Visit note: casting grinding robot

The client is a small builder of fettling cells. It sells each robot to a single foundry, about twenty a year. Those foundries grind heavy castings by hand and can't find people for it. They need a floor-mounted six-axis robot arm with a double-ended grinding tool. Cabinet, fence and fixtures are supplied separately.

What it must do
- Carry 150 kg at the flange, tool included, at a reach of 2,480 mm from its turning axis to the wrist centre.
- Raise that load at full reach at 1.2 m/s or more.
- Serve fixtures spread over 300° round it.
- Press either wheel on the work with 150 N.
- Hold two spindle motors that the foundries already stock, with plain 80 mm bodies: 2.2 kW with an angle head, and 1.5 kW straight.
- Take other tools later, on an ISO 9409-1 flange with a 160 mm bolt circle and six M10.

Where it stands
- A 1.2 m square pad, plugs included. The floor contractor sets M20 bonded anchors.
- The hall crane lifts 2 t, so robot and tool stay under 1,800 kg.
- 400 V three-phase, 15 kW, and shop air at 6 bar.
- Iron dust, sand and sparks all day: IP54.

Safety and service
- ISO 10218-1. The arm must hold its load when the power fails, and a fitter must be able to free any one axis.
- A foundry has no second robot. Two fitters must change the wrist on site in one shift, with hand tools and a hoist.

Price
The client wants to sell at about 110,000 euros without cabinet, so making it may cost 70,000.

The maker is an ordinary machine builder with mills, routers, lathes, grinders, sheet metal and welding shops, gear cutting, a paint booth and plastic printers. Local suppliers offer castings in sand, die and wax, forgings, extrusions, mouldings and heat treatment.

**Design reasoning**

**What the load asks of the shoulder**

The shoulder lift (J2) decides the arm. The flange is 260 mm beyond the wrist centre. With the shoulder 400 mm ahead of the turning axis, and J2 stopped at 80° forward, the load's lever is at most 1,116 × sin 80° + 981 + 260 = 2,340 mm.

- Load alone: 150 × 9.81 × 2.341 = 3.4 kN m.
- With the arm's own weight: about 8.5 kN m, an estimate until the castings are weighed.
- Lifting at 1.2 m/s: 8.5 × (1.2 / 2.34) / 0.85 = 5.1 kW. A 7.5 kW motor covers it.

Grinding is light by comparison. The lower wheel is 1.18 m from the wrist centre, so 150 N gives about 177 N m there.

**Where to put the weight**

| Choice | Alternative at the brief's limits | Why it loses |
|---|---|---|
| Shoulder 400 mm ahead of the turning axis | Shoulder on the axis | Load lever grows to 2.74 m, 4.0 kN m instead of 3.4 |
| 9.8 kN m reducer at J2, no balancer | 4.9 kN m reducer and a spring | The spring must carry 3.6 kN m, 18 kN on a 200 mm lever, and wears in grit |
| Wrist motors behind the elbow | J5 and J6 motors at the wrist | 2 × 9.1 kg moved 1.4 m out adds 250 N m at J2, and puts motors and plugs among the sparks |
| J1 motor beside the axis, gears 24 to 80 | Motor straight on the 54:1 reducer | Only 48 × 54 × 0.85 = 2.2 kN m, and the middle is blocked for cables |

The link is one-sided. Reducer bearings carry the overhang, and the motors sit on the other side of the joints.

**Six axes against their loads**

| Axis | Needs | Rated / peak | Top speed |
|---|---|---|---|
| J1 | no weight to lift, only acceleration | 4.9 / 12 kN m | 100°/s |
| J2 | 8.5 kN m | 9.79 / 24 kN m | 75°/s |
| J3 | 1.8 for the load, under 1.5 for the wrist | 4.9 / 12 kN m | 95°/s |
| J4 | 150 kg × 9.81 × 0.26 m = 0.38 kN m | 1.04 / 2.7 kN m | 135°/s |
| J5 | the same 0.38 kN m | 1.0 / 2.7 kN m | 135°/s |
| J6 | tool and wheel force, under 0.6 kN m | 0.68 / 1.5 kN m | 200°/s |

J5 sets a limit for other tools: 1,000 / (150 × 9.81) = 0.68 m, so a full load's centre may lie at most 0.42 m beyond the flange, less what the swing body's own weight takes.

Twelve M20 screws on a 220 mm circle join link and J2 reducer. At 190 kN each and a friction of 0.12 they hold 12 × 190 × 0.12 × 0.11 = 30 kN m, above the 24 kN m peak.

The price aim allows two motor sizes only: three of 7.5 kW and three of 2 kW. All reducers are bought cycloidal units with their own bearings and seals.

**Three shafts through one wrist**

J4, J5 and J6 are driven by concentric shafts through the forearm. Spur pairs of 34 to 72 teeth drive the outer two; the J6 motor turns the inner one directly. In the fork, mitre gears turn the last two drives into the deep cheek, where 21 mm belts take them to the J5 axis. At J5's peak the belt pulls 2,700 / (60 × 0.85) / 0.0357 = 1.48 kN, against 1.9 kN allowed. Toothed rollers on eccentrics tension both belts.

The inner shaft is long and thin. Needle bearings inside the middle shaft support it, which should put its first whirling speed near 6,200 rpm. It runs at up to 3,000, and this is still to be tested.

The other cheek is a separate piece, so the swing body enters the fork sideways with its reducers fitted. The twelve-nut joint at the neck lets the whole wrist come off. The shafts slide out of their rear hubs, which stay in the elbow.

**Keeping dust out and oil in**

The wrist's spur gears run in an oil bath between a bulkhead and the motor plate, with a lip seal on each shaft. The other gear rooms are greased. O-rings close motor and reducer faces, a felt wipes the turntable's disc, and foam lies round both base windows. Air from the 6 bar supply purges the upper spindle's nose and feeds a blow nozzle.

**Pieces at twenty a year**

The cost aim rules out permanent moulds. It also rules out welding and stress-relieving large boxes with this many inside faces. Sand castings need only patterns and cores, and ask for about 1.5° of draft and 3 mm of stock on machined faces.

| Pieces | Material | Process |
|---|---|---|
| Base | cast iron | sand cast, faces milled |
| Turntable, link arm, fork, thin cheek, swing body | ductile iron | sand cast, machined |
| Elbow housing | aluminium A356 | sand cast, machined |
| Motor plate, fork cover, bearing bridge, spindle clamps and saddles | aluminium 6061-T6 | milled from plate |
| Pinions and gears | 16MnCr5 | turned, hobbed, case-hardened |
| Keyed shafts, trunnion, bearing sleeve, tool flange | mostly 42CrMo4 | turned or sawn, seats ground |
| Tool carrier | mild steel S235 | laser cut, sawn and turned, then welded |
| Floor plate, plug panel, service and link covers | mild steel S235 | plasma or laser cut |
| Motor guards, cell holder | PA12 | printed from powder |

The elbow housing is aluminium because it hangs at the end of the link. Iron with the same walls would weigh 2.6 times as much.

**Standing, stopping and letting go**

The floor plate is about 1 m across. Its eight M20 anchors lie inside the drum, on a 744 mm circle. J2's peak alone pulls each with up to 4 × 24 / (8 × 0.744) = 16 kN. Whether they hold isn't shown: the floor contractor must size their depth for his concrete, with a run onto J2's stop included.

J2 and J3 end on polyurethane buffers. J1 ends on an unhardened steel post, which bends and is then replaced. Every joint's motor has a brake that closes without power. J2's holds 72 × 240 = 17 kN m before losses, twice the load. Six buttons on the base each release one brake. A battery under the deck feeds them, and the 24 V supply charges it.

**Cables that turn 340°**

Fourteen cables and the 8 mm air hose enter through four plugs and lie in a free 1.4 m loop under the deck. They rise through an 80 mm bore, and J1 twists them by 170 / 1.4 = 121° a metre. Eight go on to the elbow in a conduit, with a slack loop at each joint. Tool lines hang in a loop from the forearm. J4 therefore stops at ±180° by the controller.

**Building and servicing it**

1. Anchor and grout the floor plate. Join turntable, J1 reducer and base, hang the release battery under the deck, and lower them onto it.
2. Add the J1 motor, the J2 reducer and motor, the link, then the elbow with its J3 drive.
3. Build the wrist on a bench and push it onto twelve studs. Turn the fork from nut to nut, and tighten each through a flute in its side.
4. Fit spur gears, motor plate and wrist motors, then harness and panels.
5. Fill oil and grease, and set each joint's zero with a gauge pin or bridge in its pair of holes.
6. Bolt on the carrier and clamp the spindles.

**Check against the brief**

| Target | Verdict |
|---|---|
| 150 kg, tool included | met if the castings weigh as estimated; J2 then uses 8.5 of 9.79 kN m. The arm's own share may grow from 5.1 to 6.3 kN m. It must be worked out from the modelled volumes before patterns are made, and the castings thinned if it is over |
| 2,480 mm reach | met: J2 stops at 80° forward, so the level reach is 400 + 1,116 × sin 80° + 981 = 2,480 mm. A link of 1,100 mm would miss it by 15 mm |
| 1.2 m/s at full load and reach | met by calculation: 1.6 m/s at 40°/s and 7.0 kW |
| 300° of fixtures | met: 340° |
| 150 N at either wheel | pressing met by calculation: 177 N m on top of the load's 380, of J5's 1,000. Turning under that press isn't shown: grinding commonly drags with 0.3 of it or more, here 45 N and up. The spindles' rated torques allow 3.5 / 0.05 = 70 N at the lower wheel's rim and 1.2 / 0.02 = 60 N at that of the upper one, a 40 mm diamond wheel; a 90 mm disc would allow only 27 N. The small wheel cuts more slowly, at 25 m/s instead of 57, and must be tilted some 12° to keep the spindle's body off the work. So the drag may reach 0.47 of the press below and 0.40 above. Both spindles are to be tested; one that stalls needs a smaller wheel or a stronger motor |
| Stocked 80 mm spindles | met: a saddle and half clamp for each, bored for 80 mm, with a 2 mm split to draw in |
| ISO 9409-1, 160 mm circle | met: six M10 on 160 mm, a 100 mm recess and a 10 mm pin |
| 1.2 m pad | met: the plugs reach 545 mm from the axis, of 600 |
| Under 1,800 kg | about 1,390 kg estimated; to be weighed |
| 400 V, 15 kW | to be tested; the motors are rated 3 × 7.5 + 3 × 2 + 2.2 + 1.5 = 32 kW together, so the controller must limit axes that accelerate together |
| 6 bar air | connected; flow through the hose's 6 mm bore to be tested |
| IP54 | to be tested |
| ISO 10218-1, holding, release | brakes, buttons and release battery fitted; to be assessed. With the 24 V supply alone, nobody caught by the arm could be freed in a power cut. The battery feeds the buttons and nothing else, so that the brakes still close. Half of its 1.2 Ah holds a 1 A brake open for 36 minutes; each robot's release is to be tried with the mains off, and again every year, as a lead battery fades unseen. Freed at J2 or J3, the arm can fall, so a label below the buttons says to prop or sling it first |
| Wrist change in a shift | to be tested |
| 70,000 euros | not costed; served by two motor sizes, sand castings, bought reducers and no balancer. Suppliers' quotes must be added up before release |

Trade-offs, with what they leave open:
- J2 can't lift the full load at its top speed of 75°/s.
- There is no force sensor. The spindles' inverters can watch the load instead, but they see drag, not press. If trials can't hold 150 N that way, a force-controlled mount must go behind the carrier.
- The long tool can reach the fork, base and floor, so the controller needs forbidden zones.
- The wheels run bare, to reach into castings. The client must confirm that the fence stops the pieces of a burst wheel.
- Thick places in the iron castings and the elbow housing may hold shrinkage. The first ductile iron castings are checked by ultrasound, the first base and elbow housing by X-ray; the foundry must cure what they show with feeders or chills.

The air hose enters through the fourth plug and rises through the bore with the cables. Loose on the floor, J1 would drag it along, and it might trip a fitter or wear through and burst. In the bundle it lies 3.6 mm clear of the nearest cable; how it bears the twist has to be tested. The air must be shut off and vented before that plug is pulled.

design.py (build123d, millimetres) builds the pieces and their assembly, and ends with product, the parts list, where each made piece names the folder of its shop programs. Its other words: bodies: what moves as one, the first standing still; joins: how the copies of a body hold; joints: a tree, each at 0 in the pose drawn; couples: gears, screws, belts and cables; cables: drawn only; order: each copy with the way it comes from, and how far; show: about six seconds of the product at work; stands: false if it is held, hung or bolted down; mounted: what a wall, door or bench holds; bends: pressed aside as the other moves; yearly: how many are made in a year; spec: the ratings, loads, sizes and flows of such a product; drives: what moves each axis; tools: tool points with their payload; tolerances: datums, sizes and fits that matter, by piece. Part 1 of 5:

FILE: design.py
"""Six-axis casting grinding robot, 150 kg payload, 2,480 mm reach, with a double-ended grinding tool."""

import functools
import math
from typing import NamedTuple

from build123d import *


# ---------------------------------------------------------------- shop sizes
PITCH = {3: 0.5, 4: 0.7, 5: 0.8, 6: 1, 8: 1.25, 10: 1.5, 12: 1.75, 16: 2, 20: 2.5, 24: 3}
CLEARANCE = {3: 3.4, 4: 4.5, 5: 5.5, 6: 6.6, 8: 9, 10: 11, 12: 13.5, 16: 17.5, 20: 22, 24: 25}
HEAD = {3: 5.5, 4: 7, 5: 8.5, 6: 10, 8: 13, 10: 16, 12: 18, 16: 24, 20: 30}  # ISO 4762
COUNTERBORE = {4: 8, 5: 10, 6: 11, 8: 15, 10: 18, 12: 20, 16: 26, 20: 33, 24: 52}
DRAFT = 1.5  # degrees, on all sand castings
SLOPE = math.tan(math.radians(DRAFT))
STOCK = 3  # left on cast faces that are machined
TIGHT = 0.01  # a ground seat over its size
HUB_TIGHT = 0.03  # a pressed bevel's honed bore under its size
SEAT_EASY = 0.02  # a ball bearing's seat over its size, H7; only the inner ring is pressed
SNUG = 0.03  # a pulley's or a reducer's honed bore over its size; it is pushed on by hand
SLIDE = 0.05  # a keyed hub that slides on, over its size
SLOT_PLAY, SLOT_FLOAT = 0.03, 1  # a slot for the second of two dowels: over the pin across, and free each way toward the first
EASY = 0.06  # a spigot under its bore
LEAD = 0.5  # lead-in chamfer
KEY_W, KEY_LONG, KEY_DEEP, KEY_OUT = 5, 20, 3, 2.3  # key 5 x 5 x 20, on the thin-walled tubes too: depth in the shaft and in the hub
CORD, CORD_DEEP, CORD_WIDE = 3, 2.4, 4  # O-rings and their grooves
GAUGE = (8, 10)  # reamed mastering holes, across and deep: each joint has a pair, which a gauge pin or bridge lines up at its zero

ALONG_X, ALONG_Y, FLIP = Rot(0, 90, 0), Rot(-90, 0, 0), Rot(180, 0, 0)


def tap_drill(m):
    return round(m - PITCH[m] + 0.001, 1)


def run_out(m):
    """How far the tap drill goes beyond a blind thread."""
    return round(1.7 * PITCH[m], 1)


def polar(d, count, start=0):
    """Places on a circle of diameter d."""
    return [Rot(0, 0, start + k * 360 / count) * Pos(d / 2, 0, 0) for k in range(count)]


def spots(*points):
    return [Pos(*p) for p in points]


def corners(w, h):
    return spots(*((x * w / 2, y * h / 2) for x in (-1, 1) for y in (-1, 1)))


class Bolts(NamedTuple):
    """A screwed joint. Each place lies in the joint face, with z toward the head."""
    places: list
    m: int
    grip: float
    length: int

    def at(self, *frames):
        return self._replace(places=[f * p for f in frames for p in self.places])

    @property
    def depth(self):
        return self.length - self.grip + 1.5 * PITCH[self.m]

    @property
    def heads(self):
        return [p * Pos(0, 0, self.grip) for p in self.places]


# ---------------------------------------------------------------- axes and pose
SHOULDER_OUT, SHOULDER_UP = 400, 870
LINK_LENGTH, ELBOW_OFFSET, FOREARM, HAND = 1116, 50, 980, 260
BASE_TURN, LEAN, DIP, ROLL, BEND, TWIST = 20, 27.5, 11, 11, -45, -15
J1_SWEEP, J1_NOW, J2_SWEEP, J3_SWEEP, J4_SWEEP, J5_SWEEP, J6_SWEEP = 170, 90 - BASE_TURN, (-50, 80), (-149.5, 50.5), 180, 120, 360

BASE = Rot(0, 0, BASE_TURN)  # the plugs point along its x
SHOULDER = Pos(0, -SHOULDER_OUT, SHOULDER_UP)
LINK = SHOULDER * Rot(LEAN, 0, 0)
ARM = LINK * Pos(0, 0, LINK_LENGTH) * Rot(DIP - LEAN, 0, 0)
WRIST = ARM * Pos(0, -FOREARM, ELBOW_OFFSET) * Rot(0, ROLL, 0)
SWING = WRIST * Rot(0, 0, BEND)
TOOL = SWING * Pos(0, -HAND, 0) * Rot(0, TWIST, 0)


# ---------------------------------------------------------------- bought drives
class Reducer(NamedTuple):
    """A two-stage cycloidal reducer, sealed and greased, with its own main bearings and O-ring; z runs in from the output face"""
    name: str
    ratio: int
    kg: tuple  # case, carrier, input
    output: int
    nose: int
    flange: int
    body: int
    levels: tuple  # front and back of the flange, overall length
    shaft: tuple  # input: outside, keyed bore, from, to
    case_bolts: Bolts
    output_bolts: Bolts

    @property
    def seat(self):
        return self.levels[1]

    @property
    def circle(self):
        return 2 * self.output_bolts.places[0].position.length

    @property
    def case(self):
        return self.case_bolts.at(Pos(0, 0, self.seat) * FLIP)


PILOT = 3  # how far an output stands in its recess
J1_GEAR = Reducer("hollow cycloidal reducer 570, i 54, 4900 N m", 54, (62, 76, 6), 400, 490, 570, 500, (115, 150, 160), (150, 100, 110, 165), Bolts(polar(536, 16), 16, 35, 60), Bolts(polar(330, 12), 16, 28, 55).at(FLIP))
J2_GEAR = Reducer("cycloidal reducer 440, i 240, 9800 N m", 240, (44, 70, 2), 330, 372, 440, 372, (40, 80, 158), (55, 35, 95, 235), Bolts(polar(410, 16), 16, 40, 65), Bolts(polar(220, 12), 20, 35, 65).at(FLIP))
J3_GEAR = Reducer("cycloidal reducer 325, i 190, 4900 N m", 190, (20, 33, 2), 230, 266, 325, 266, (30, 60, 135), (34, 35, 80, 317), Bolts(polar(298, 16), 12, 30, 50), Bolts(polar(150, 12), 16, 30, 55).at(FLIP))
J4_GEAR = Reducer("hollow cycloidal reducer 232, i 61, 1200 N m", 61, (8, 9, 0.5), 150, 176, 232, 170, (28, 65, 105), (64, 48, 60, 105), Bolts(polar(206, 12, 15), 8, 37, 55), Bolts(polar(118, 8, 22.5), 10, 102, 120))
J5_GEAR = Reducer("cycloidal reducer 236, i 61, 1200 N m", 61, (8, 9, 0.3), 150, 186, 236, 170, (20, 64, 99), (32, 17, 50, 99), Bolts(polar(210, 12, 15), 8, 44, 60), Bolts(polar(118, 8, 22.5), 10, 14, 30).at(FLIP))
J6_GEAR = Reducer("cycloidal reducer 205, i 90, 780 N m", 90, (5, 6, 0.3), 130, 156, 205, 150, (12, 28, 85), (32, 17, 40, 85), Bolts(polar(180, 12, 15), 8, 16, 30), Bolts(polar(80, 12), 8, 9, 25).at(FLIP))
J1_DECK, J2_FACE, J3_FACE, J4_FACE, J5_FACE, J6_FACE = 290, -150, -195, 350, -139, -235
J1_AT = Pos(0, 0, J1_DECK)  # on the base and on the turntable
J2_AT = Pos(J2_FACE, 0, 0) * ALONG_X  # in the shoulder and on the link
J3_AT = Pos(J3_FACE, 0, 0) * ALONG_X  # in the elbow
J4_AT = Pos(0, J4_FACE, 0) * ALONG_Y  # on the fork
J5_AT = Pos(0, 0, J5_FACE)  # on the thin cheek and in the swing body
J6_AT = Pos(0, J6_FACE, 0) * ALONG_Y  # in the swing body


class Motor(NamedTuple):
    """An AC servo motor with a standard square flange; z runs back from the flange face."""
    name: str
    kg: tuple  # stator, rotor, brake, encoder
    square: int
    spigot: float
    length: int
    cap: tuple  # encoder cap: across, long
    shaft: tuple  # across, long
    key: tuple  # DIN 6885: wide, proud of the shaft, deep in the hub
    end: tuple  # the thread in the shaft's end, and its depth
    plug: tuple  # the power plug: thread, pitch, length
    bolts: Bolts

    @property
    def tip(self):
        return Pos(0, 0, -self.shaft[1]) * FLIP


LARGE = Motor("AC servo motor 180 with shaft seal, 400 V 7.5 kW 48 N m, 1500 rpm rated and 3000 top, brake 24 V 72 N m, absolute encoder", (19, 8, 3, 0.8), 180, 114.3, 320, (116, 80),
              (35, 79), (10, 3, 3.3), (10, 24), (40, 1.5, 76), Bolts(polar(200, 4, 45), 12, 20, 40))
SMALL = Motor("AC servo motor 130 with shaft seal, 400 V 2 kW 9.5 N m, 2000 rpm rated and 3000 top, brake 24 V 20 N m, absolute encoder", (5.5, 2.2, 1, 0.4), 130, 110, 215, (90, 55),
              (22, 55), (6, 2.5, 2.8), (8, 22), (23, 1, 46), Bolts(polar(145, 4, 45), 8, 13, 30))
SPIGOT_LONG, SHAFT_COLLAR = 4, 6
SIGNAL_PLUG = (17, 1, 46)


# ---------------------------------------------------------------- hard stops of J2 and J3
OVERRUN, BUFFER_BACK, BUFFER_LONG = 2, 24, 70  # degrees past each end of the range; a buffer's steel back and its polyurethane
BUFFER_HALF = (BUFFER_BACK + BUFFER_LONG) / 2


class Stop(NamedTuple):
    """Two buffers bear on the sides of a lug of the link, and meet two cast abutments of the next piece."""
    hub: Location  # on the joint's axis, in the buffers' seats; x points to the lug
    radius: int
    splay: int
    wide: int
    high: int
    screw: int

    def frame(self, angle, side):
        """The middle of a buffer; x points the way it strikes."""
        return self.hub * Rot(0, 0, angle + side * self.splay) * Pos(self.radius, 0) * Rot(0, 0, 90 * side)

    @property
    def lug(self):
        return self.hub * Pos(self.radius, 0)

    @property
    def buffers(self):
        return [self.frame(0, side) for side in (-1, 1)]

    def abutments(self, low, high):
        """The faces that are struck, for a lug that turns from low to high."""
        return [self.frame(end + side * OVERRUN, side) * Pos(BUFFER_HALF, 0) for end, side in ((low, -1), (high, 1))]

    @property
    def bolts(self):
        return Bolts(spots(*((BUFFER_BACK / 2 - BUFFER_HALF, side * self.wide / 4) for side in (-1, 1))), 8, self.high - 10, self.screw)


LINK_TOP = Pos(0, 0, LINK_LENGTH)
J2_STOP = Stop(Pos(-148, 0, 0) * ALONG_X * Rot(0, 0, 180), 259, 18, 46, 60, 65)  # takes 1.7 kJ in 25 mm
J3_STOP = Stop(LINK_TOP * Pos(-181, 0, 0) * ALONG_X, 205, 22, 56, 40, 45)
STOPS = (J2_STOP, J3_STOP)

# ---------------------------------------------------------------- base
DRUM_FOOT, DRUM_TOP, DRUM_HIGH, DRUM_WALL = 410, 400, 492, 13
SOLE_R, SOLE_HOLE, SOLE_T = 500, 640, 25  # the floor plate, grouted in
FLOOR_M, FLOOR_ANCHORS = 20, polar(744, 8)  # for the site's bonded anchors, inside the drum
SOLE = Pos(0, 0, SOLE_T)
FOOT_R, FOOT_HIGH, LUG_R, LUG_W, LUG_HIGH = 420, 45, 476, 110, 54
ANCHORS = Bolts(polar(890, 8, 22.5), 24, LUG_HIGH - STOCK - SOLE_T, 50).at(SOLE)
SOLE_PIN, SOLE_PINS = (16, 40), [place * Pos(-5, 36) for place in ANCHORS.places[1::4]]
DECK_UNDER, DECK_TOP, DECK_PAD, DECK_HOLE = 259, 277, 215, 96
BASE_RIB = 14
DRAIN, DECK_DRAINS = 9, polar(620, 4, 45)  # drain holes, which also take the fixtures' screws
BOX_FACE = 428
FOOT_FLAT = Pos(STOCK - FOOT_R, 0, 0)  # where the gate is milled off
PLUG_BOX = (198, 430)  # wide, high
PLUG_AT = Pos(BOX_FACE, 0, 255) * ALONG_X * Rot(0, 0, 90)  # x across, y up
PLUG_WINDOW, PLUG_PANEL, PANEL_T = (140, 290), (188, 340), 4
PLUG_ROWS = spots(*((0, y) for y in (-105, -35, 35, 105)))
PANEL_BOLTS = Bolts(spots(*((x, y) for x in (-84, 84) for y in (-158, 0, 158))), 6, PANEL_T, 16)
SOCKET_CUT, SOCKET_BOLTS = (112, 35), Bolts(corners(130, 32), 4, 5, 10)  # size 24B heavy-duty connector
SOCKET_FOOT, SOCKET_BODY, SOCKET_INSERT = (140, 43), (120, 43), (108, 33)
SERVICE_TURN = 135
SERVICE_BOX = (230, 250)
SERVICE_AT = Rot(0, 0, SERVICE_TURN) * Pos(BOX_FACE, 0, 150) * ALONG_X * Rot(0, 0, 90)
SERVICE_WINDOW, SERVICE_COVER, COVER_T = (176, 140), (220, 184), 2
SERVICE_BOLTS = Bolts(corners(198, 162), 6, COVER_T, 12)
WINDOW_R, REBATE, REBATE_DEEP, FOAM_T = 12, 6, 2, 3  # a foam gasket lies in a rebate round each window
FELT_T = 6  # wipes the underside of the disc; the fitter picks a strip 1 thicker than the cast gap
BOARD, BOARD_T, BOARD_HOLES, BOARD_LIFT = (100, 70), 1.6, (90, 60), 8
BOARD_AT = Pos(30, -24)
BOARD_PLUGS = {"J1": (-30, -26), "J2": (-4, -26), "J3": (24, -26), "J4": (42, -12), "J5": (-40, 0), "BT1": (42, 16), "BT2": (42, 2), **{f"SW{k + 1}": (32 - 13 * k, 27) for k in range(6)}}
BUTTONS = spots(*((x, 46) for x in range(-60, 61, 24)))
CELL_D, CELL_LONG = 26, 50
CELL_AT = Pos(-54, -20)
HOLDER_HOLES = spots((0, -37), (0, 37))
# hard stop of J1: a dog under the disc meets a soft steel post, which takes 3.5 kJ in bending by 30 degrees and is then replaced
STOP_R, STOP_BOSS, STOP_HIGH, STOP_SOCKET = 340, (100, 116), 345, (45.5, 75)
POST_D, POST_LONG = 45, 224
POST_AT = Pos(-STOP_R, 0, STOP_HIGH)
J1_GAUGE_R = 414
TUBE_D, TUBE_BORE, TUBE_TOP, TUBE_FLANGE = 90, 80, 511, (136, 8)
# what rises through the tube: diameter, x, y
HARNESS = {"motor 1": (16, -4, 22), "motor 2": (16, 21, 6), "motor 3": (14, 3, -23), "motor 4": (10, 5, 6), "motor 5": (10, -11, -10), "motor 6": (10, 17, -18),
           "encoder 1": (8, -19, 17), "encoder 2": (8, 13, 22), "encoder 3": (7, 25, -8), "encoder 4": (7, 12, -6), "encoder 5": (7, 1, -8), "encoder 6": (7, -11, -22),
           "spindle 1": (12, -24, 3), "spindle 2": (12, -9, 4), "air": (8, -23, -14)}
# what runs up the link; the NW 36 conduit takes the eight cables of J3 to J6, and is 53% full
DRESS = {"conduit": (42, 0, 8), "spindle 1": (12, -16, -16), "spindle 2": (12, 0, -22), "air": (8, 16, -16)}
DECK_EYE = Pos(225, 0, DECK_UNDER) * Rot(0, 0, -90) * Rot(0, 180, 0)  # grips the harness behind the sockets
# the release battery hangs from the deck behind the service window; its x runs across, its y toward the window
BATTERY, BATTERY_AT = (150, 64, 95), Rot(0, 0, SERVICE_TURN) * Pos(248, 0, DECK_UNDER) * Rot(0, 0, 90) * FLIP
BATTERY_BOLTS, BATTERY_GLAND = Bolts(spots((-64, 0), (64, 0)), 6, 12, 20), Pos(40, BATTERY[1] / 2, 60) * ALONG_Y
LABEL, LABEL_AT = (150, 40, 0.5), Pos(0, -24, COVER_T)  # on the service cover, below the buttons
TUBE_AT = Pos(0, 0, J1_DECK - J1_GEAR.output_bolts.grip) * FLIP
TUBE_BOLTS = Bolts(polar(120, 4, 45), 6, TUBE_FLANGE[1], 20)
EARTH_BOLT = Bolts([TUBE_AT * Rot(0, 0, 15) * Pos(110, 0)], 6, 1, 12)  # on bare iron under the deck; its wire comes in between two output screws

# ---------------------------------------------------------------- turntable
DISC_R, DISC_UNDER, DISC_TOP = 470, 497, 521
GATE_FLAT = DISC_R - STOCK  # where the gate is milled off
SKIRT_R, GEAR_ROOM = 294, 244  # the ring under the disc
RING_R, RING_WALL, RING_BACK, RING_FACE = 305, 16, -145, 150
RING_HEEL = 20  # where the front of the shoulder meets the disc
WEB = (20, 35)
CUP_R = 228
RIB_T, RIB_ANGLES = 13, (0, 45, 90, 125, 150, 180, 225, 270, 315)  # from the top, rearward
J2_BOSS_R, J2_MOTOR_X = 126, 95
J2_BOSS_ROOM, J2_BOSS_FLANGE = 214, 32  # the boss is cored out behind the motor's screws
WALL_T, WALL_END, WALL_TOP, WALL_EYE = 24, 215, 897, 150
EYE_PAD, EYE_M, EYE_STUD = 52, 20, 30
EYES = [SHOULDER * Pos(x, 0, RING_R + 5) * Rot(0, 0, turn) for x, turn in ((-50, 90), (65, 35))] + [Pos(RING_FACE - WALL_T / 2, WALL_EYE, WALL_TOP + 10) * Rot(0, 0, 80)]
J1_MODULE, CENTRE_TEETH, J1_TEETH, J1_GEAR_WIDE = 3, 80, 24, 30
J1_SIDE, J1_PAD = 105, 545
J1_CENTRES = J1_MODULE * (CENTRE_TEETH + J1_TEETH) / 2
J1_MOTOR = Rot(0, 0, J1_SIDE) * Pos(J1_CENTRES, 0, J1_PAD) * Rot(0, 0, 90 - J1_SIDE)
J2_MOTOR = SHOULDER * Pos(J2_MOTOR_X, 0, 0) * ALONG_X * Rot(0, 0, 90)
CENTRE_BOLTS = Bolts(polar(126, 6), 8, 20, 35)
TUBE_SEAL = (TUBE_D, 110, 12)
PLUG_M = 16
DISC_PLUGS = [Pos(x, y, DISC_TOP - 2) for x, y in ((105, 410), (-190, -20), (-175, 115))]  # a blanking plug
DISC_DRAINS = [Rot(0, 0, a) * Pos(430, 0, DISC_UNDER) for a in (110, 160, 210)]
DOG, DOG_LOW = (56, 90), 441
J2_ABUTMENTS, J2_ABUTMENT = [SHOULDER * p for p in J2_STOP.abutments(*J2_SWEEP)], (70, 64, 8)  # long, wide, from the buffer's seat
RING_PAD, RING_PAD_SIZE = SHOULDER * Rot(116, 0, 0) * Pos(-71, 0, RING_R), (112, 22, 6)
RING_BOSS, RING_BOSS_SIZE = SHOULDER * Rot(125, 0, 0) * Pos(-11, 0, RING_R), (22, 4)
# on the back of the shoulder, for the conduit and for the J2 motor's leads
SHOULDER_EYES = [Pos(x, RING_R - SHOULDER_OUT, z) * ALONG_Y * Rot(0, 0, turn) for x, z, turn in ((-125, 790, 90), (70, 850, 180))]
J2_GAUGE_X = -118

# ---------------------------------------------------------------- link arm
# rows: along the link, outer and inner face, front and back, corner radius
LINK_ROWS = [(0, -318, -153, -215, 215, 30), (110, -350, -153, -208, 208, 28), (310, -360, -153, -184, 184, 26), (570, -360, -153, -156, 156, 26),
             (780, -356, -153, -141, 141, 26), (920, -346, -199, -140, 140, 26), (LINK_LENGTH, -335, -199, -145, 145, 26)]
LINK_PART, LINK_WALL = -255, 10
GATE_PAD = Pos(LINK_PART, 0, LINK_LENGTH + LINK_ROWS[-1][4] + 1)  # where the gate is milled off
GATE_PAD_SIZE = (24, 60)
# hubs: reducer, its place, cover seat, opening, cover, cover screws
LINK_HUBS = [(J2_GEAR, J2_AT, -312, 300, 344, Bolts(polar(322, 6), 6, 3, 16)), (J3_GEAR, LINK_TOP * J3_AT, -330, 212, 250, Bolts(polar(231, 6), 6, 3, 16))]
HUB_RELIEF, HUB_DRAINS = 6, [place * p for gear, place, *_ in LINK_HUBS for p in polar(gear.circle - 70, 4)]
COVER_RING = 12  # thick, under each cover and tapped through
LUG_PAD, LUG_WEB = (150, 28), (12, 70)  # inside the link, under each lug
BUFFER_CUT = (36, 40, 6)  # the milled seat and side of a lug: long, wider than the buffer by, corner radius
LIP_R, LIP_SPAN, LIP_T, LIP_X = 319, 56, 14, -135  # overlaps the rim of the shoulder
EYE_T, EYE_W, EYE_FOOT, EYE_HOLE, EYE_UP = 3, 90, 34, 70, 52
EYE_BOLTS = Bolts(spots((-22, -20), (22, -20)), 8, EYE_T, 16)
LINK_PAD_X = -364
LINK_EYES = [Pos(LINK_PAD_X, 50, s) * Rot(0, -90, 0) * Rot(0, 0, -90) for s in (430, 720)]

# ---------------------------------------------------------------- elbow
NECK_END = J4_FACE + J4_GEAR.seat - FOREARM
ELBOW_END, ELBOW_WALL, ELBOW_SIDE = 245, 10, 130
# rows: along the forearm, the two sides, bottom and top, corner radius
ELBOW_ROWS = [(NECK_END - STOCK, -117, 117, -69, 169, 112), (-490, -119, 119, -71, 171, 110), (-400, -128, 128, -80, 178, 72), (-300, -130, 130, -92, 190, 50),
              (-170, -130, 130, -112, 216, 44), (0, -130, 130, -142, 256, 44), (130, -130, 130, -170, 288, 48), (ELBOW_END + STOCK, -128, 128, -182, 298, 56)]
FORE_AXIS = Pos(0, 0, ELBOW_OFFSET) * ALONG_Y  # z is the forearm's y
J4_IN_ARM = Pos(0, -FOREARM, ELBOW_OFFSET) * J4_AT
J3_BOSS_R, J3_MOTOR_X, J3_WALL = 168, 133, 32
J3_MOTOR = Pos(J3_MOTOR_X, 0, 0) * ALONG_X * Rot(0, 0, 90)
DIMPLE = (-352, 48, 112, 5)  # y, z, across, deep
HOSE_PAD = Pos(15, -262, 226)
HOSE_PAD_SIZE, HOSE_STRAP = (80, 104), (44, 215, 5)
HOSE_BOLTS = Bolts(spots((0, -34), (0, 34)), 8, HOSE_STRAP[2], 20)
HOSE_CLIP, CLIP_M = Pos(0, -148), 6
J3_ABUTMENTS = [LINK_TOP.inverse() * p for p in J3_STOP.abutments(-J3_SWEEP[1], -J3_SWEEP[0])]
J3_ABUTMENT = (60, 58, 20, 7)  # long, wide at its face and at its tail, from the buffer's seat
EAR, EAR_T, EAR_HOLE = (130, -110, -262, 30), 22, 16  # under the J3 axis: half its root, root, point, rounding; its hole takes the J3 gauge pin
EAR_AT = Pos(0, 0, -J3_STOP.radius) * ALONG_X
BULKHEAD, BULKHEAD_HOLE = (107, 138), 84  # closes the spur gears' oil bath
SPUR_MODULE, SPUR_TEETH, PINION_TEETH, SPUR_WIDE = 3, 72, 34, 25
SPUR_CENTRES = SPUR_MODULE * (SPUR_TEETH + PINION_TEETH) / 2
J4_PLANE, J5_PLANE = 150, 180
PINION_SEATS, PINION_SPOT, PINION_NOSE = [FORE_AXIS * Pos(0, y) for y in (-SPUR_CENTRES, SPUR_CENTRES)], 70, 130
PLATE_T, PLATE_HALF, PLATE_TIP, PLATE_LUG = 40, 126, 322, 76
PLATE_AT = Pos(0, ELBOW_END, ELBOW_OFFSET) * ALONG_Y  # its y points down
PLATE_BOLTS = Bolts(spots(*((s * x, t * y) for s in (-1, 1) for t in (-1, 1) for x, y in ((100, 112), (84, 188)))), 10, PLATE_T - 11, 50)
PLATE_PINS = spots((-100, -148), (100, 148))
WRIST_MOTORS = [Pos(0, y, PLATE_T) for y in (-SPUR_CENTRES, 0, SPUR_CENTRES)]  # J4, J6, J5
GUARD = (150, 325, 250, 338, 4)  # wide, long, rim and crown from the forearm's axis, wall
GUARD_BOLTS = Bolts(spots((-38, -292), (38, -292)), 8, PLATE_T, 50).at(Pos(0, 0, PLATE_T) * Rot(0, 180, 0))
GUARDS = [Pos(), Rot(0, 0, 180)]
INSERT_D, INSERT_LONG = 9, 12  # heat-set, M8
PLATE_PLUGS = [Pos(-98, y, PLATE_T) for y in (-40, 40)]  # filler and drain of the oil bath
SPLITTER = (56, 190, 90)
SPLITTER_AT = Pos(98, 0, PLATE_T)
SPLITTER_BOLTS = Bolts(spots((0, -84), (0, 84)), 6, 12, 25)

# ---------------------------------------------------------------- wrist, inside
INNER_SHAFT, MIDDLE_SHAFT, OUTER_SHAFT = (18, 0, 17), (33.7, 5, 33), (48.3, 5, 48)  # stock, wall, seats
SMALL_SEAT, LARGE_SEAT = INNER_SHAFT[2], MIDDLE_SHAFT[2]
BEVEL_MODULE, BEVEL_TEETH, BEVEL_FACE, BEVEL_NOSE, BEVEL_BACK = 2.5, 28, 12, 28, 52
BELT_PITCH, PULLEY_TEETH, BELT_W, PULLEY_W = 8, 28, 21, 24
J5_BELT, J6_BELT = 800, 640
BELT_T, PULLEY_D = 2.6, BELT_PITCH * PULLEY_TEETH / math.pi - 1.6
J5_STUB_Y, J6_STUB_Y = ((belt - BELT_PITCH * PULLEY_TEETH) / 2 - slack for belt, slack in ((J5_BELT, 1.4), (J6_BELT, 1.9)))
J6_PULLEY_Z, J5_PULLEY_Z = 94, 122
B6003, B6203, B6007, B6809, B6907, B6914, B6013 = (17, 35, 10), (17, 40, 12), (35, 62, 14), (45, 58, 7), (35, 55, 10), (70, 100, 16), (65, 100, 18)
SEAT_6003, SEAT_6203, SEAT_6007, SEAT_6809, SEAT_6907, SEAT_6914, SEAT_6013 = (size[1] + SEAT_EASY for size in (B6003, B6203, B6007, B6809, B6907, B6914, B6013))
NEEDLE, NEEDLE_DEEP = (18, 24, 16), 46  # one in each end of the middle shaft carries the inner shaft, which then whirls only above 6,000 rpm
J4_SEAL, J5_SEAL, J6_SEAL, CROSS_SEAL = (65, 90, 10), (45, 55, 7), (17, 40, 7), (20, 26, 4)  # lip seals
J4_BOSS = (80, J4_FACE - J5_STUB_Y - BEVEL_BACK + B6809[2])  # the J4 reducer's pilot, which enters the fork
CHEEK_UNDER, CHEEK_FLOOR, CHEEK_TOP, COVER_TOP = 72, 84, 138, 166
CHEEK_PLAN = (105, 250, 96)  # radius at the wrist, centre and radius at the back
BELT_ROOM = (82, 255, 78)
COVER_ROOM, COVER_ROOF, COVER_ROUND = (78, 255, 76), 6, 12
THROAT, THROAT_R, FORK_PAD = 156, 52, -95
THROAT_FLARE = (130, 10, 36, 24)  # so far from the middle it is higher, deeper and rounder by
FORK_ROWS = [(70, -100, 100, -60, 120, 16), (150, -103, 103, -104, 128, 26), (220, -112, 112, -116, 130, 62), (290, -116, 116, -118, 124, 100), (J4_FACE + STOCK, -116, 116, -118, 118, 111)]
THIN_ROWS = [(25, -105, 105, -167, -131, 10), (55, -105, 105, -167, -131, 10), (105, -102, 102, -164, -122, 10), (150, -96, 96, -152, -92, 9), (200, -86, 86, -134, -91, 8), (252, -66, 66, -112, -91, 7)]
THIN_TAIL = 300  # radius of its tail end
THIN_BOLTS = Bolts(spots(*((s * x, y) for s in (-1, 1) for x, y in ((24, 174), (72, 177), (66, 204), (55, 232)))), 12, 14, 30).at(Pos(0, 0, FORK_PAD) * Rot(0, 180, 0))  # hold 3,900 N m by friction
THIN_PINS, THIN_PIN = [Pos(x, 208, FORK_PAD) for x in (-36, 36)], (12, 24)  # ISO 8734, m6; pressed into the fork, captive under the cheek
PIN = (8, 20)  # ISO 2338
COVER_BOLTS = Bolts([Rot(0, 0, a) * Pos(94, 0, CHEEK_TOP) for a in (180, 216, 252, 288, 324, 0)] + spots(*((s * x, y, CHEEK_TOP) for s in (-1, 1) for x, y in ((92, 72), (90, 144), (88, 216), (77, 290)))), 6, 8, 20)
BLOCK_R, BLOCK_EARS, BLOCK_UNDER, BLOCK_TOP = 39, (116, 84), 55, 92
TOWER_D, TOWER_TOP = 54, J5_PULLEY_Z - 2  # brings the J5 stub's upper bearing close under its pulley
BLOCK_Y = (J5_STUB_Y + J6_STUB_Y) / 2
BLOCK_BOLTS = Bolts(corners(98, 60), 6, BLOCK_TOP - CHEEK_FLOOR, 16).at(Pos(0, BLOCK_Y, CHEEK_FLOOR))
KEEPER_T = 2
KEEPER_BOLTS = Bolts(spots((-22, 0), (22, 0)), 6, KEEPER_T, 12).at(Pos(0, BLOCK_Y, BLOCK_UNDER) * FLIP)
# a bridge on two ledges carries the cross shaft over its pulley, so that the hollow shaft bears the J6 belt alone
BRIDGE_R, BRIDGE_W, BRIDGE_SPAN, BRIDGE_HOLE = 76, 66, 100, 50
BRIDGE_UNDER = J5_PULLEY_Z + PULLEY_W + 1
BRIDGE_TOP, LEDGE = BRIDGE_UNDER + B6907[2] + 2, (54, 50, 20)  # from the axis, wide, thick
BRIDGE_BOLTS, BRIDGE_PINS = Bolts(corners(132, 30), 6, 12, 25).at(Pos(0, 0, CHEEK_TOP)), spots((-66, 0, CHEEK_TOP), (66, 0, CHEEK_TOP))
# a toothed roller on an eccentric hub takes up each belt's slack from inside; turned back, it lets the belt off the plain pulley
ROLLER_TEETH, ROLLER_SPAN, ROLLER_PUSH, ROLLER_THROW, ROLLER_HIGH, ROLLER_RISER = 22, (8, 32), 20, 7, 38, J5_PULLEY_Z - J6_PULLEY_Z
ROLLER_D = PULLEY_D - BELT_PITCH * (PULLEY_TEETH - ROLLER_TEETH) / math.pi
ROLLER_X, ROLLER_SEAT = (PULLEY_D - ROLLER_D) / 2 + ROLLER_PUSH, CHEEK_FLOOR + STOCK - 1
ROLLERS = {5: Pos(ROLLER_X, 150, ROLLER_SEAT + ROLLER_RISER), 6: Pos(ROLLER_X, 95, ROLLER_SEAT)}
ROLLER_BOLTS = {j: Bolts([ROLLERS[j] * Pos(0, ROLLER_THROW, -riser)], 6, ROLLER_HIGH + riser, long) for j, riser, long in ((5, ROLLER_RISER, 75), (6, 0, 45))}
ROLLER_SPOT = 18
FORK_PLUGS = [Pos(x, THROAT + 11, -8) * Rot(90, 0, 0) for x in (72, -66)]  # grease inlet
FORK_DIMPLES = [(93, 178, 90), (88, 244, 104)]
THROAT_DIMPLES, THROAT_DIMPLE = [Pos(68, THROAT + 10, z) * Rot(90, 0, 0) for z in (44, -42)], 12
FLUTE_R, FLUTE_AT = 13, Pos(-104, 140, 0) * ALONG_Y * Rot(0, 0, 90)  # lets a straight socket through to each wrist nut as J4 is turned
FORK_SUMP = (200, 268)  # across, from
SWING_R, SWING_SHOULDER, SWING_CROWN, SWING_TOP = 118, 18, 90, 68
SWING_PLUGS = [Pos(7 - SWING_R, y, -12) * Rot(0, -90, 0) for y in (-24, 24)]  # grease inlet and outlet of the last bevel pair
SWING_END, SWING_UNDER = J6_FACE + J6_GEAR.seat, J5_FACE + J5_GEAR.seat
SWING_ROWS = [(SWING_END - STOCK, -104, 104, -106, 106, 99), (-182, -99, 99, -101, 101, 94), (-150, -86, 86, -87, 87, 80), (-120, -79, 79, -73, 70, 58), (-80, -86, 86, -68, 62, 40), (-30, -98, 98, -66, 60, 30)]
TRUNNION_FLANGE, TRUNNION_HOLE = (118, 58), 80  # across, underside
TRUNNION_BOLTS = Bolts(polar(100, 6), 6, 4, 16).at(Pos(0, 0, TRUNNION_FLANGE[1]))
SLEEVE_D, SLEEVE_NOSE, SLEEVE_SEAT, SLEEVE_FLANGE = 76, BLOCK_UNDER, 92, (116, 136, 146)  # along -y
SLEEVE_BOLTS = Bolts(polar(98, 4, 45), 6, 4, 16).at(Pos(0, 0, SLEEVE_FLANGE[1]))
OUTWARD = Rot(90, 0, 0)  # z toward the tool

# ---------------------------------------------------------------- tool
FLANGE_D, FLANGE_RECESS, FLANGE_CIRCLE = 200, (100, 7), 160  # ISO 9409-1-160-6-M10
HUB_D, HUB_BORE, HUB_FRONT, HUB_SKIRT, HUB_WEB, HUB_FLAT = 245, 212, 48, 45, 16, 115
HUB_BOLTS = Bolts(polar(FLANGE_CIRCLE, 6, 30), 10, HUB_WEB, 30)
HUB_PIN, HUB_PIN_AT = (10, 24), Pos(FLANGE_CIRCLE / 2, 0, 0)
BEAM, BEAM_WALL, BEAM_END, CAP_T = 80, 6, -535, 10
HANGER = (50, 20, 360)
HANGER_AT = Pos(-15, -6, BEAM_END - CAP_T)
SPINDLE_D = 80  # standard spindle body
SADDLE_BACK, UPPER_GRIP = 50, 32  # from a spindle's axis to its plate; the upper clamp's place on its spindle
LOWER = Pos(10, -105, -886)  # on the spindle's axis, at its clamp
UPPER = Pos(0, -10, 240) * Rot(-20, 0, 0) * Pos(0, -10, 0)
CLAMP_W, CLAMP_HIGH, CLAMP_EAR, CLAMP_CROWN, CLAMP_GAP = 124, 44, 19, 49, 1
SADDLE_R = SPINDLE_D / 2 - 0.03  # as the screws draw the clamp in
CLAMP_BOLTS = Bolts(corners(104, 24), 6, CLAMP_GAP + CLAMP_EAR, 35).at(Pos(0, CLAMP_GAP, 0) * OUTWARD)
SADDLE_HOLES, SADDLE_DEEP = [Pos(x, SADDLE_BACK, 0) * ALONG_Y for x in (-48, 48)], 16
LOWER_CLAMP, UPPER_CLAMP = LOWER * Rot(0, 0, 90), UPPER * Pos(0, 0, UPPER_GRIP)
SPINDLE_PLATE = (-66, 114, -24, 86, 12)  # about the lower clamp: front, back, bottom, top, thickness
CHANNEL_W, CHANNEL_LEG, CHANNEL_T, CHANNEL_ENDS = 152, 48, 6, (-108, 96)
CHANNEL_R = 8
LOWER_BOLTS, UPPER_BOLTS = Bolts(SADDLE_HOLES, 8, SPINDLE_PLATE[4], 25), Bolts(SADDLE_HOLES, 8, CHANNEL_T, 20)
GUSSET_T, GUSSET_X, GUSSET_BACK, GUSSET_HOLE = 8, 30, [(98, HUB_FLAT + 6), (132, 195), (100, 318)], (86, 172, 44)
VALVES, VALVES_AT = (60, 220, 58), Pos(0, -BEAM / 2, -352) * OUTWARD
JUNCTION, JUNCTION_AT = (100, 122, 96), Pos(0, -BEAM / 2, -530) * OUTWARD
VALVE_BOLTS = Bolts(spots((0, -90), (0, 90)), 6, 12, 20)
JUNCTION_BOLTS = Bolts(spots((-20, 45), (20, 45)), 6, 12, 20)
HEAD_DROP, HEAD_TURN, WHEEL_OUT = 226, -18, 78
LOWER_WHEEL, UPPER_WHEEL, ARBOR = (100, 22), (40, 4), 14  # the upper spindle's 1.2 N m bears 60 N of drag at this rim
UPPER_TIP = 256
NOZZLE_M = 10

# ---------------------------------------------------------------- mastering holes, z outward; zero is the link upright, the forearm square to it, the wrist straight
LEFT = Rot(0, -90, 0)
GAUGES = {"base": [Pos(J1_GAUGE_R, 0, PLUG_BOX[1] + 8)],
          "link": [Pos(J2_GAUGE_X, 0, J2_STOP.radius + J2_STOP.wide / 2 - 1), J3_STOP.lug * Pos(0, 0, J3_STOP.high - STOCK)],
          "elbow": [Pos(0, NECK_END + 20, ELBOW_ROWS[0][3]) * FLIP],
          "fork": [Pos(0, J4_FACE - 12, FORK_ROWS[-1][3]) * FLIP, Pos(-CHEEK_PLAN[0], 0, 100) * LEFT],
          "swing": [Pos(-SWING_R, 0, 5) * LEFT, Pos(-100, -190, 0) * LEFT],
          "flange": [Pos(-FLANGE_D / 2, 0, 6) * LEFT]}
TURNTABLE_GAUGES = [(Pos(0, J1_GAUGE_R, DISC_TOP), DISC_TOP - DISC_UNDER), (SHOULDER * Pos(J2_GAUGE_X, 0, RING_R), RING_WALL)]  # through: place, wall
HUB_WINDOW, HUB_WINDOW_D = Pos(-HUB_D / 2, 0, GAUGES["flange"][0].position.Z - HAND - J6_FACE) * LEFT, 12


# ================================================================ features
def rod(places, d, z0, z1, mode=Mode.ADD):
    """A cylinder along the z of each place."""
    with Locations(*(p * Pos(0, 0, (z0 + z1) / 2) for p in (places if isinstance(places, list) else [places]))):
        Cylinder(d / 2, abs(z1 - z0), mode=mode)


def bore(places, d, z0, z1):
    rod(places, d, z0, z1, Mode.SUBTRACT)


def block(place, w, h, z0, z1, r=0, mode=Mode.ADD, taper=0):
    """A rounded rectangle, extruded from z0 to z1 of the place."""
    with BuildSketch(Plane(place * Pos(0, 0, z0))) as outline:
        RectangleRounded(w, h, r) if r else Rectangle(w, h)
    extrude(outline.sketch, z1 - z0, taper=taper, mode=mode)


def boss(places, d, z0, z1, mode=Mode.ADD):
    """A cast boss, d across at its end z1, with draft."""
    for place in places if isinstance(places, list) else [places]:
        with Locations(place * Pos(0, 0, z0) * (FLIP if z1 < z0 else Pos())):
            Cone(d / 2 + abs(z1 - z0) * 2 * SLOPE, d / 2, abs(z1 - z0), align=(Align.CENTER, Align.CENTER, Align.MIN), mode=mode)


def seat(place, d, z0, z1):
    """A bored seat from its mouth z0 to z1, with a lead-in."""
    way = math.copysign(LEAD, z1 - z0)
    revolve(place * profile([(0, z0), (d / 2 + LEAD, z0), (d / 2, z0 + way), (d / 2, z1), (0, z1)]), Axis(place), mode=Mode.SUBTRACT)


def blind(places, m, depth):
    """Tapped holes: the thread at its major diameter, and the tap drill's run-out."""
    r, end = tap_drill(m) / 2, -depth - run_out(m)
    hole = Solid.revolve(profile([(0, end), (r, end), (r, -depth), (m / 2, -depth), (m / 2, 0), (0, 0)]), 360, Axis.Z)
    add([place * hole for place in places], mode=Mode.SUBTRACT)


def tap(bolts, depth=None):
    blind(bolts.places, bolts.m, depth or bolts.depth)


def clear(bolts, sink=0):
    """Clearance holes, counterbored so far above the heads' seat."""
    bore(bolts.places, CLEARANCE[bolts.m], -1, bolts.grip + 1)
    if sink:
        bore(bolts.places, COUNTERBORE[bolts.m], bolts.grip, bolts.grip + sink)


def gauge_holes(piece):
    bore(GAUGES[piece], GAUGE[0], STOCK, -GAUGE[1])


def dowel_slot(places, d):
    """The slot for the second of two dowels, in its place. It points at the first, so it only clocks the piece."""
    first, second = (place.position for place in places)
    turn = math.degrees(math.atan2(second.Y - first.Y, second.X - first.X))
    with BuildSketch(Plane(second)) as slot:
        SlotCenterToCenter(2 * SLOT_FLOAT, d + SLOT_PLAY, rotation=turn)
    return slot.sketch.face()


def keyway(d, z0, z1, w=KEY_W, out=KEY_OUT):
    """A hub's keyway, toward +x."""
    block(Pos((d / 2 + out) / 2, 0), d / 2 + out, w, z0, z1, mode=Mode.SUBTRACT)


def key_at(d, z):
    """The floor of a shaft's keyseat: x along the shaft, z outward."""
    return Pos(d / 2 - KEY_DEEP, 0, z) * ALONG_X


def keyseat(d, z):
    with BuildSketch(Plane(key_at(d, z))) as slot:
        SlotOverall(KEY_LONG, KEY_W)
    extrude(slot.sketch, 2 * KEY_DEEP, mode=Mode.SUBTRACT)


def broken(points, c=LEAD):
    """A turned outline of (r, z), anticlockwise, with its outside corners chamfered."""
    out = []
    for a, b, d in zip(points[-1:] + points, points, points[1:] + points[:1]):
        back, on = Vector(a) - Vector(b), Vector(d) - Vector(b)
        if c and b[0] > 0 and on.cross(back).Z > 0.9 * back.length * on.length and min(back.length, on.length) > 2 * c:
            out += [(round(b[0] + v.X * c / v.length, 4), round(b[1] + v.Y * c / v.length, 4)) for v in (back, on)]
        else:
            out.append(b)
    return out


def profile(points, c=0):
    """The face to revolve about z."""
    return Face(Wire.make_polygon([(r, 0, z) for r, z in broken(points, c)]))


def rounded(points, r):
    """A polygon with rounded corners."""
    face = Face(Wire.make_polygon(points))
    return face.fillet_2d(r, face.vertices())


def egg(r0, y, r1):
    """Two circles on the y axis and their tangents."""
    s = (r0 - r1) / y
    c = math.sqrt(1 - s * s)
    a, b, d, e = (r0 * c, r0 * s), (r1 * c, y + r1 * s), (-r1 * c, y + r1 * s), (-r0 * c, r0 * s)
    return Face(Wire([Edge.make_line(a, b), Edge.make_three_point_arc(b, (0, y + r1), d), Edge.make_line(d, e), Edge.make_three_point_arc(e, (0, -r0), a)]))


def section(row, part, along):
    """A rounded box section, drafted to both sides of the parting x = part."""
    s, x0, x1, v0, v1, r = row
    a, b = SLOPE * (part - x0), SLOPE * (x1 - part)
    points = [(part, v1), (x0, v1 - a), (x0, v0 + a), (part, v0), (x1, v0 + b), (x1, v1 - b)]
    face = Face(Wire.make_polygon([(x, v, s) if along == "z" else (x, s, v) for x, v in points]))
    return face.fillet_2d(r, [v for v in face.vertices() if abs(v.X - part) > 1e-6])


def faired(rows, count):
    """Rows on curves that pass through the given ones without overshooting, closer together at the ends."""
    rates = [[(v - u) / (b[0] - a[0]) for u, v in zip(a, b)] for a, b in zip(rows, rows[1:])]
    slopes = [rates[0], *([2 * p * q / (p + q) if p * q > 0 else 0 for p, q in zip(a, b)] for a, b in zip(rates, rates[1:])), rates[-1]]
    for i in range(count):
        u = i / (count - 1)
        s = rows[0][0] + (rows[-1][0] - rows[0][0]) * (0.4 * u + 0.3 * (1 - math.cos(math.pi * u)))
        k = max(j for j in range(len(rows) - 1) if rows[j][0] <= s)
        h = rows[k + 1][0] - rows[k][0]
        t = (s - rows[k][0]) / h
        yield [(1 + 2 * t) * (1 - t) ** 2 * a + t * (1 - t) ** 2 * h * p + t * t * (3 - 2 * t) * b + t * t * (t - 1) * h * q for a, b, p, q in zip(rows[k], rows[k + 1], slopes[k], slopes[k + 1])]


def inset(rows, wall):
    return [(s, x0 + wall, x1 - wall, v0 + wall, v1 - wall, max(r - wall, 6)) for s, x0, x1, v0, v1, r in rows]


def hull(rows, part=0, along="y", count=12):
    """A smooth body through the rows."""
    return Solid.make_loft([section(row, part, along).outer_wire() for row in faired(rows, count)])


def pad(place, w, h, z0, z1):
    """A cast pad that lies across the parting x = 0 of its place, drafted to both sides."""
    for side in (1, -1):
        block(place * Pos(0, 0, (z0 + z1) / 2) * Rot(0, 90 * side, 0), z1 - z0, h, 0, w / 2, taper=3)


def barrel(row, way, part):
    """The round end of the link: half of its section, swept half a turn about the joint."""
    half = section(row, part, "z").split(Plane.ZX, Keep.TOP)
    return Solid.revolve(half, 180, Axis((0, 0, row[0]), (way, 0, 0)))


def tooth_half(r, module, teeth, play):
    """Half the angle of an involute tooth at radius r."""
    pressure = math.radians(20)
    here = math.acos(min(module * teeth / 2 * math.cos(pressure) / r, 1))
    return (math.pi * module / 2 - play) / (module * teeth) + math.tan(pressure) - pressure - math.tan(here) + here


def toothed(flank, teeth, z=0):
    """A wheel's outline from one flank of (radius, half angle), root first; a tooth lies on +x."""
    edges = []
    for k in range(teeth):
        rise, fall, following = ([Vector(r * math.cos(t := 2 * math.pi * (k + n) / teeth + side * a), r * math.sin(t), z) for r, a in flank] for n, side in ((0, -1), (0, 1), (1, -1)))
        edges += [Edge.make_spline(rise), Edge.make_line(rise[-1], fall[-1]), Edge.make_spline(fall[::-1]), Edge.make_line(fall[0], following[0])]
    return Face(Wire(edges))


BACKLASH = 0.15


def spur(module, teeth, z):
    radii = [module * (teeth / 2 + h) for h in (-1.25, -0.8, -0.35, 0.1, 0.55, 1)]
    return toothed([(r, tooth_half(r, module, teeth, BACKLASH)) for r in radii], teeth, z)


# ================================================================ base
def drum_radius(z):
    return DRUM_FOOT + (DRUM_TOP - DRUM_FOOT) * z / DRUM_HIGH


@functools.cache
def base_body():
    with BuildPart() as body:
        under, neck = SOLE_T - STOCK, FOOT_HIGH + 8
        revolve(profile([(0, under), (FOOT_R, under), (FOOT_R - 1, FOOT_HIGH), (drum_radius(neck), neck), (DRUM_TOP, DRUM_HIGH), (0, DRUM_HIGH)]))
        for anchor in ANCHORS.places:
            block(anchor * Pos(-20, 0), 2 * (LUG_R + 20 - math.hypot(anchor.position.X, anchor.position.Y)), LUG_W, -STOCK, LUG_HIGH - SOLE_T, 14, taper=3)
        for turn, (wide, high) in ((0, PLUG_BOX), (SERVICE_TURN, SERVICE_BOX)):
            block(Rot(0, 0, turn) * Pos(BOX_FACE + 11 - 50, 0), 100, wide + 16, under, high + 8, 12, taper=1.1)
    return body.part


@functools.cache
def base_rooms():
    """The hollows under and over the deck, and the two windows"""
    inside = lambda z: drum_radius(z) - DRUM_WALL
    with BuildPart() as rooms:
        revolve(profile([(0, 0), (inside(0), 0), (inside(DECK_UNDER), DECK_UNDER - 10), (inside(DECK_UNDER) - 10, DECK_UNDER), (0, DECK_UNDER)]))
        for anchor in ANCHORS.places:
            rib = Face(Wire.make_polygon([(x, BASE_RIB / 2, z) for x, z in ((200, DECK_UNDER + 1), (DRUM_FOOT, DECK_UNDER + 1), (DRUM_FOOT, 60), (375, 60), (200, DECK_UNDER - 20))]))
            extrude(Location((0, 0, 0), anchor.orientation) * rib, BASE_RIB, dir=(Location((0, 0, 0), anchor.orientation) * Pos(0, -1, 0)).position, mode=Mode.SUBTRACT)
        top = J1_DECK + PILOT
        revolve(profile([(0, DECK_UNDER - 1), (DECK_HOLE / 2, DECK_UNDER - 1), (DECK_HOLE / 2, top), (DECK_PAD, top), (DECK_PAD + 10, DECK_TOP), (inside(DECK_TOP) - 10, DECK_TOP), (inside(DECK_TOP), DECK_TOP + 10), (inside(DRUM_HIGH), DRUM_HIGH + STOCK), (0, DRUM_HIGH + STOCK)]))
        block(POST_AT * Pos(-8, 0), *STOP_BOSS, DECK_TOP - STOP_HIGH - 1, 0, 30, Mode.SUBTRACT)
        rod(POST_AT, STOP_SOCKET[0] - 2 * STOCK, STOCK - STOP_SOCKET[1], 1)
        block(PLUG_AT, *PLUG_WINDOW, -75, 15, WINDOW_R)
        block(SERVICE_AT, *SERVICE_WINDOW, -55, 15, WINDOW_R)
    return rooms.part


BOX_FACES = [(place * Pos(0, high / 2 + 39.5 - place.position.Z), wide + 40, high - 31) for place, (wide, high) in ((PLUG_AT, PLUG_BOX), (SERVICE_AT, SERVICE_BOX))]
DECK_SPOT = J1_GEAR.circle + 40
SOLE_SLOT, SOLE_PIN_DEEP = dowel_slot(SOLE_PINS, SOLE_PIN[0]), SOLE_PIN[1] / 2 + 1
REBATES = [(place, wide + 2 * REBATE, high + 2 * REBATE) for place, (wide, high) in ((PLUG_AT, PLUG_WINDOW), (SERVICE_AT, SERVICE_WINDOW))]


def make_floor_plate():
    with BuildPart() as plate:
        extrude(rounded([p.position for p in polar(2 * SOLE_R, len(ANCHORS.places), 22.5)], 40), SOLE_T, dir=(0, 0, 1))
        bore(Pos(), SOLE_HOLE, 0, SOLE_T)
        bore(FLOOR_ANCHORS, CLEARANCE[FLOOR_M], 0, SOLE_T)
        tap(ANCHORS)
        bore(SOLE_PINS, SOLE_PIN[0], 0, -SOLE_T)
    return plate.part


def make_base():
    with BuildPart() as base:
        add(base_body())
        add(base_rooms(), mode=Mode.SUBTRACT)
        bore(SOLE, 3 * FOOT_R, -2 * STOCK, 0)
        bore(SOLE_PINS[0], SOLE_PIN[0], 0, SOLE_PIN_DEEP)
        extrude(SOLE_SLOT, SOLE_PIN_DEEP, dir=(0, 0, 1), mode=Mode.SUBTRACT)
        block(FOOT_FLAT * Pos(-10, 0), 20, 120, SOLE_T, FOOT_HIGH + 1, mode=Mode.SUBTRACT)
        seat(J1_AT, J1_GEAR.output + EASY, PILOT, 0)
        bore(TUBE_AT, DECK_SPOT, 0, 2 * STOCK)
        bore(POST_AT, STOP_SOCKET[0], 0, -STOP_SOCKET[1])
        for place, wide, high in BOX_FACES:
            block(place, wide, high, 0, 20, mode=Mode.SUBTRACT)
        for place, wide, high in REBATES:
            block(place, wide, high, -REBATE_DEEP, 0, WINDOW_R + REBATE, Mode.SUBTRACT)
        bore(DECK_DRAINS, DRAIN, DECK_UNDER, J1_DECK)
        clear(ANCHORS, 2 * STOCK)
        clear(J1_GEAR.output_bolts.at(J1_AT))
        for bolts in (TUBE_BOLTS.at(TUBE_AT), EARTH_BOLT, EYE_BOLTS.at(DECK_EYE), BATTERY_BOLTS.at(BATTERY_AT), PANEL_BOLTS.at(PLUG_AT), SERVICE_BOLTS.at(SERVICE_AT)):
            tap(bolts)
        gauge_holes("base")
    return base.part


# ================================================================ turntable
def shoulder_outline(x, wall=0):
    """The shoulder seen along J2: a circle on a skirt that runs down to the disc."""
    r, foot = RING_R - wall, DISC_TOP - SHOULDER_UP + (8 if wall else -4)
    lean = math.atan2(RING_HEEL, SHOULDER_UP - DISC_TOP) - math.acos(RING_R / math.hypot(RING_HEEL, SHOULDER_UP - DISC_TOP))
    touch = (r * math.sin(lean), -r * math.cos(lean))
    heel = (touch[0] + (foot - touch[1]) / math.tan(lean), foot)
    a, top, b, c, d = (Vector(x, y - SHOULDER_OUT, z + SHOULDER_UP) for y, z in (touch, (0, r), (r, 0), (r, foot), heel))
    return Face(Wire([Edge.make_three_point_arc(a, top, b), Edge.make_line(b, c), Edge.make_line(c, d), Edge.make_line(d, a)]))

SHOULDER_AXIS = SHOULDER * ALONG_X  # z is the robot's x


@functools.cache
def shoulder_pockets(side):
    """The pockets between the ribs: side 1 toward the motor, -1 toward the link."""
    with BuildPart() as pockets:
        extrude(shoulder_outline(WEB[side > 0], RING_WALL), 200, dir=(side, 0, 0))
        fillet(pockets.faces().sort_by(Axis.X)[0 if side > 0 else -1].edges(), 6)
        for angle in RIB_ANGLES if side > 0 else range(30, 360, 60):
            rib = SHOULDER * Rot(-angle, 0, 0) * Pos(sum(WEB) / 2, 0, 300) * Rot(0, 90 * side, 0)
            block(rib, 400, RIB_T + 5, 0, RING_FACE - 3 - sum(WEB) / 2 if side > 0 else 75, mode=Mode.SUBTRACT, taper=1.2)
        if side > 0:
            revolve(SHOULDER_AXIS * profile([(0, J2_MOTOR_X + STOCK), (J2_BOSS_R, J2_MOTOR_X + STOCK), (RING_R - RING_WALL - 8, RING_FACE - 2), (0, RING_FACE - 2)]), Axis(SHOULDER_AXIS))
            boss(SHOULDER_AXIS, 2 * J2_BOSS_R + 2, 0, J2_MOTOR_X + STOCK, Mode.SUBTRACT)
        else:
            boss(SHOULDER_AXIS, 2 * CUP_R, WEB[1], J2_FACE + J2_GEAR.seat - STOCK, Mode.SUBTRACT)
            long, wide, start = J2_ABUTMENT
            for face in J2_ABUTMENTS:
                block(face * Pos(long / 2, 0), long, wide, start, WEB[1] - J2_STOP.hub.position.X, mode=Mode.SUBTRACT)
        for eye in EYES[:2]:
            rod(eye, EYE_PAD, -45, 0, Mode.SUBTRACT)
    return pockets.part
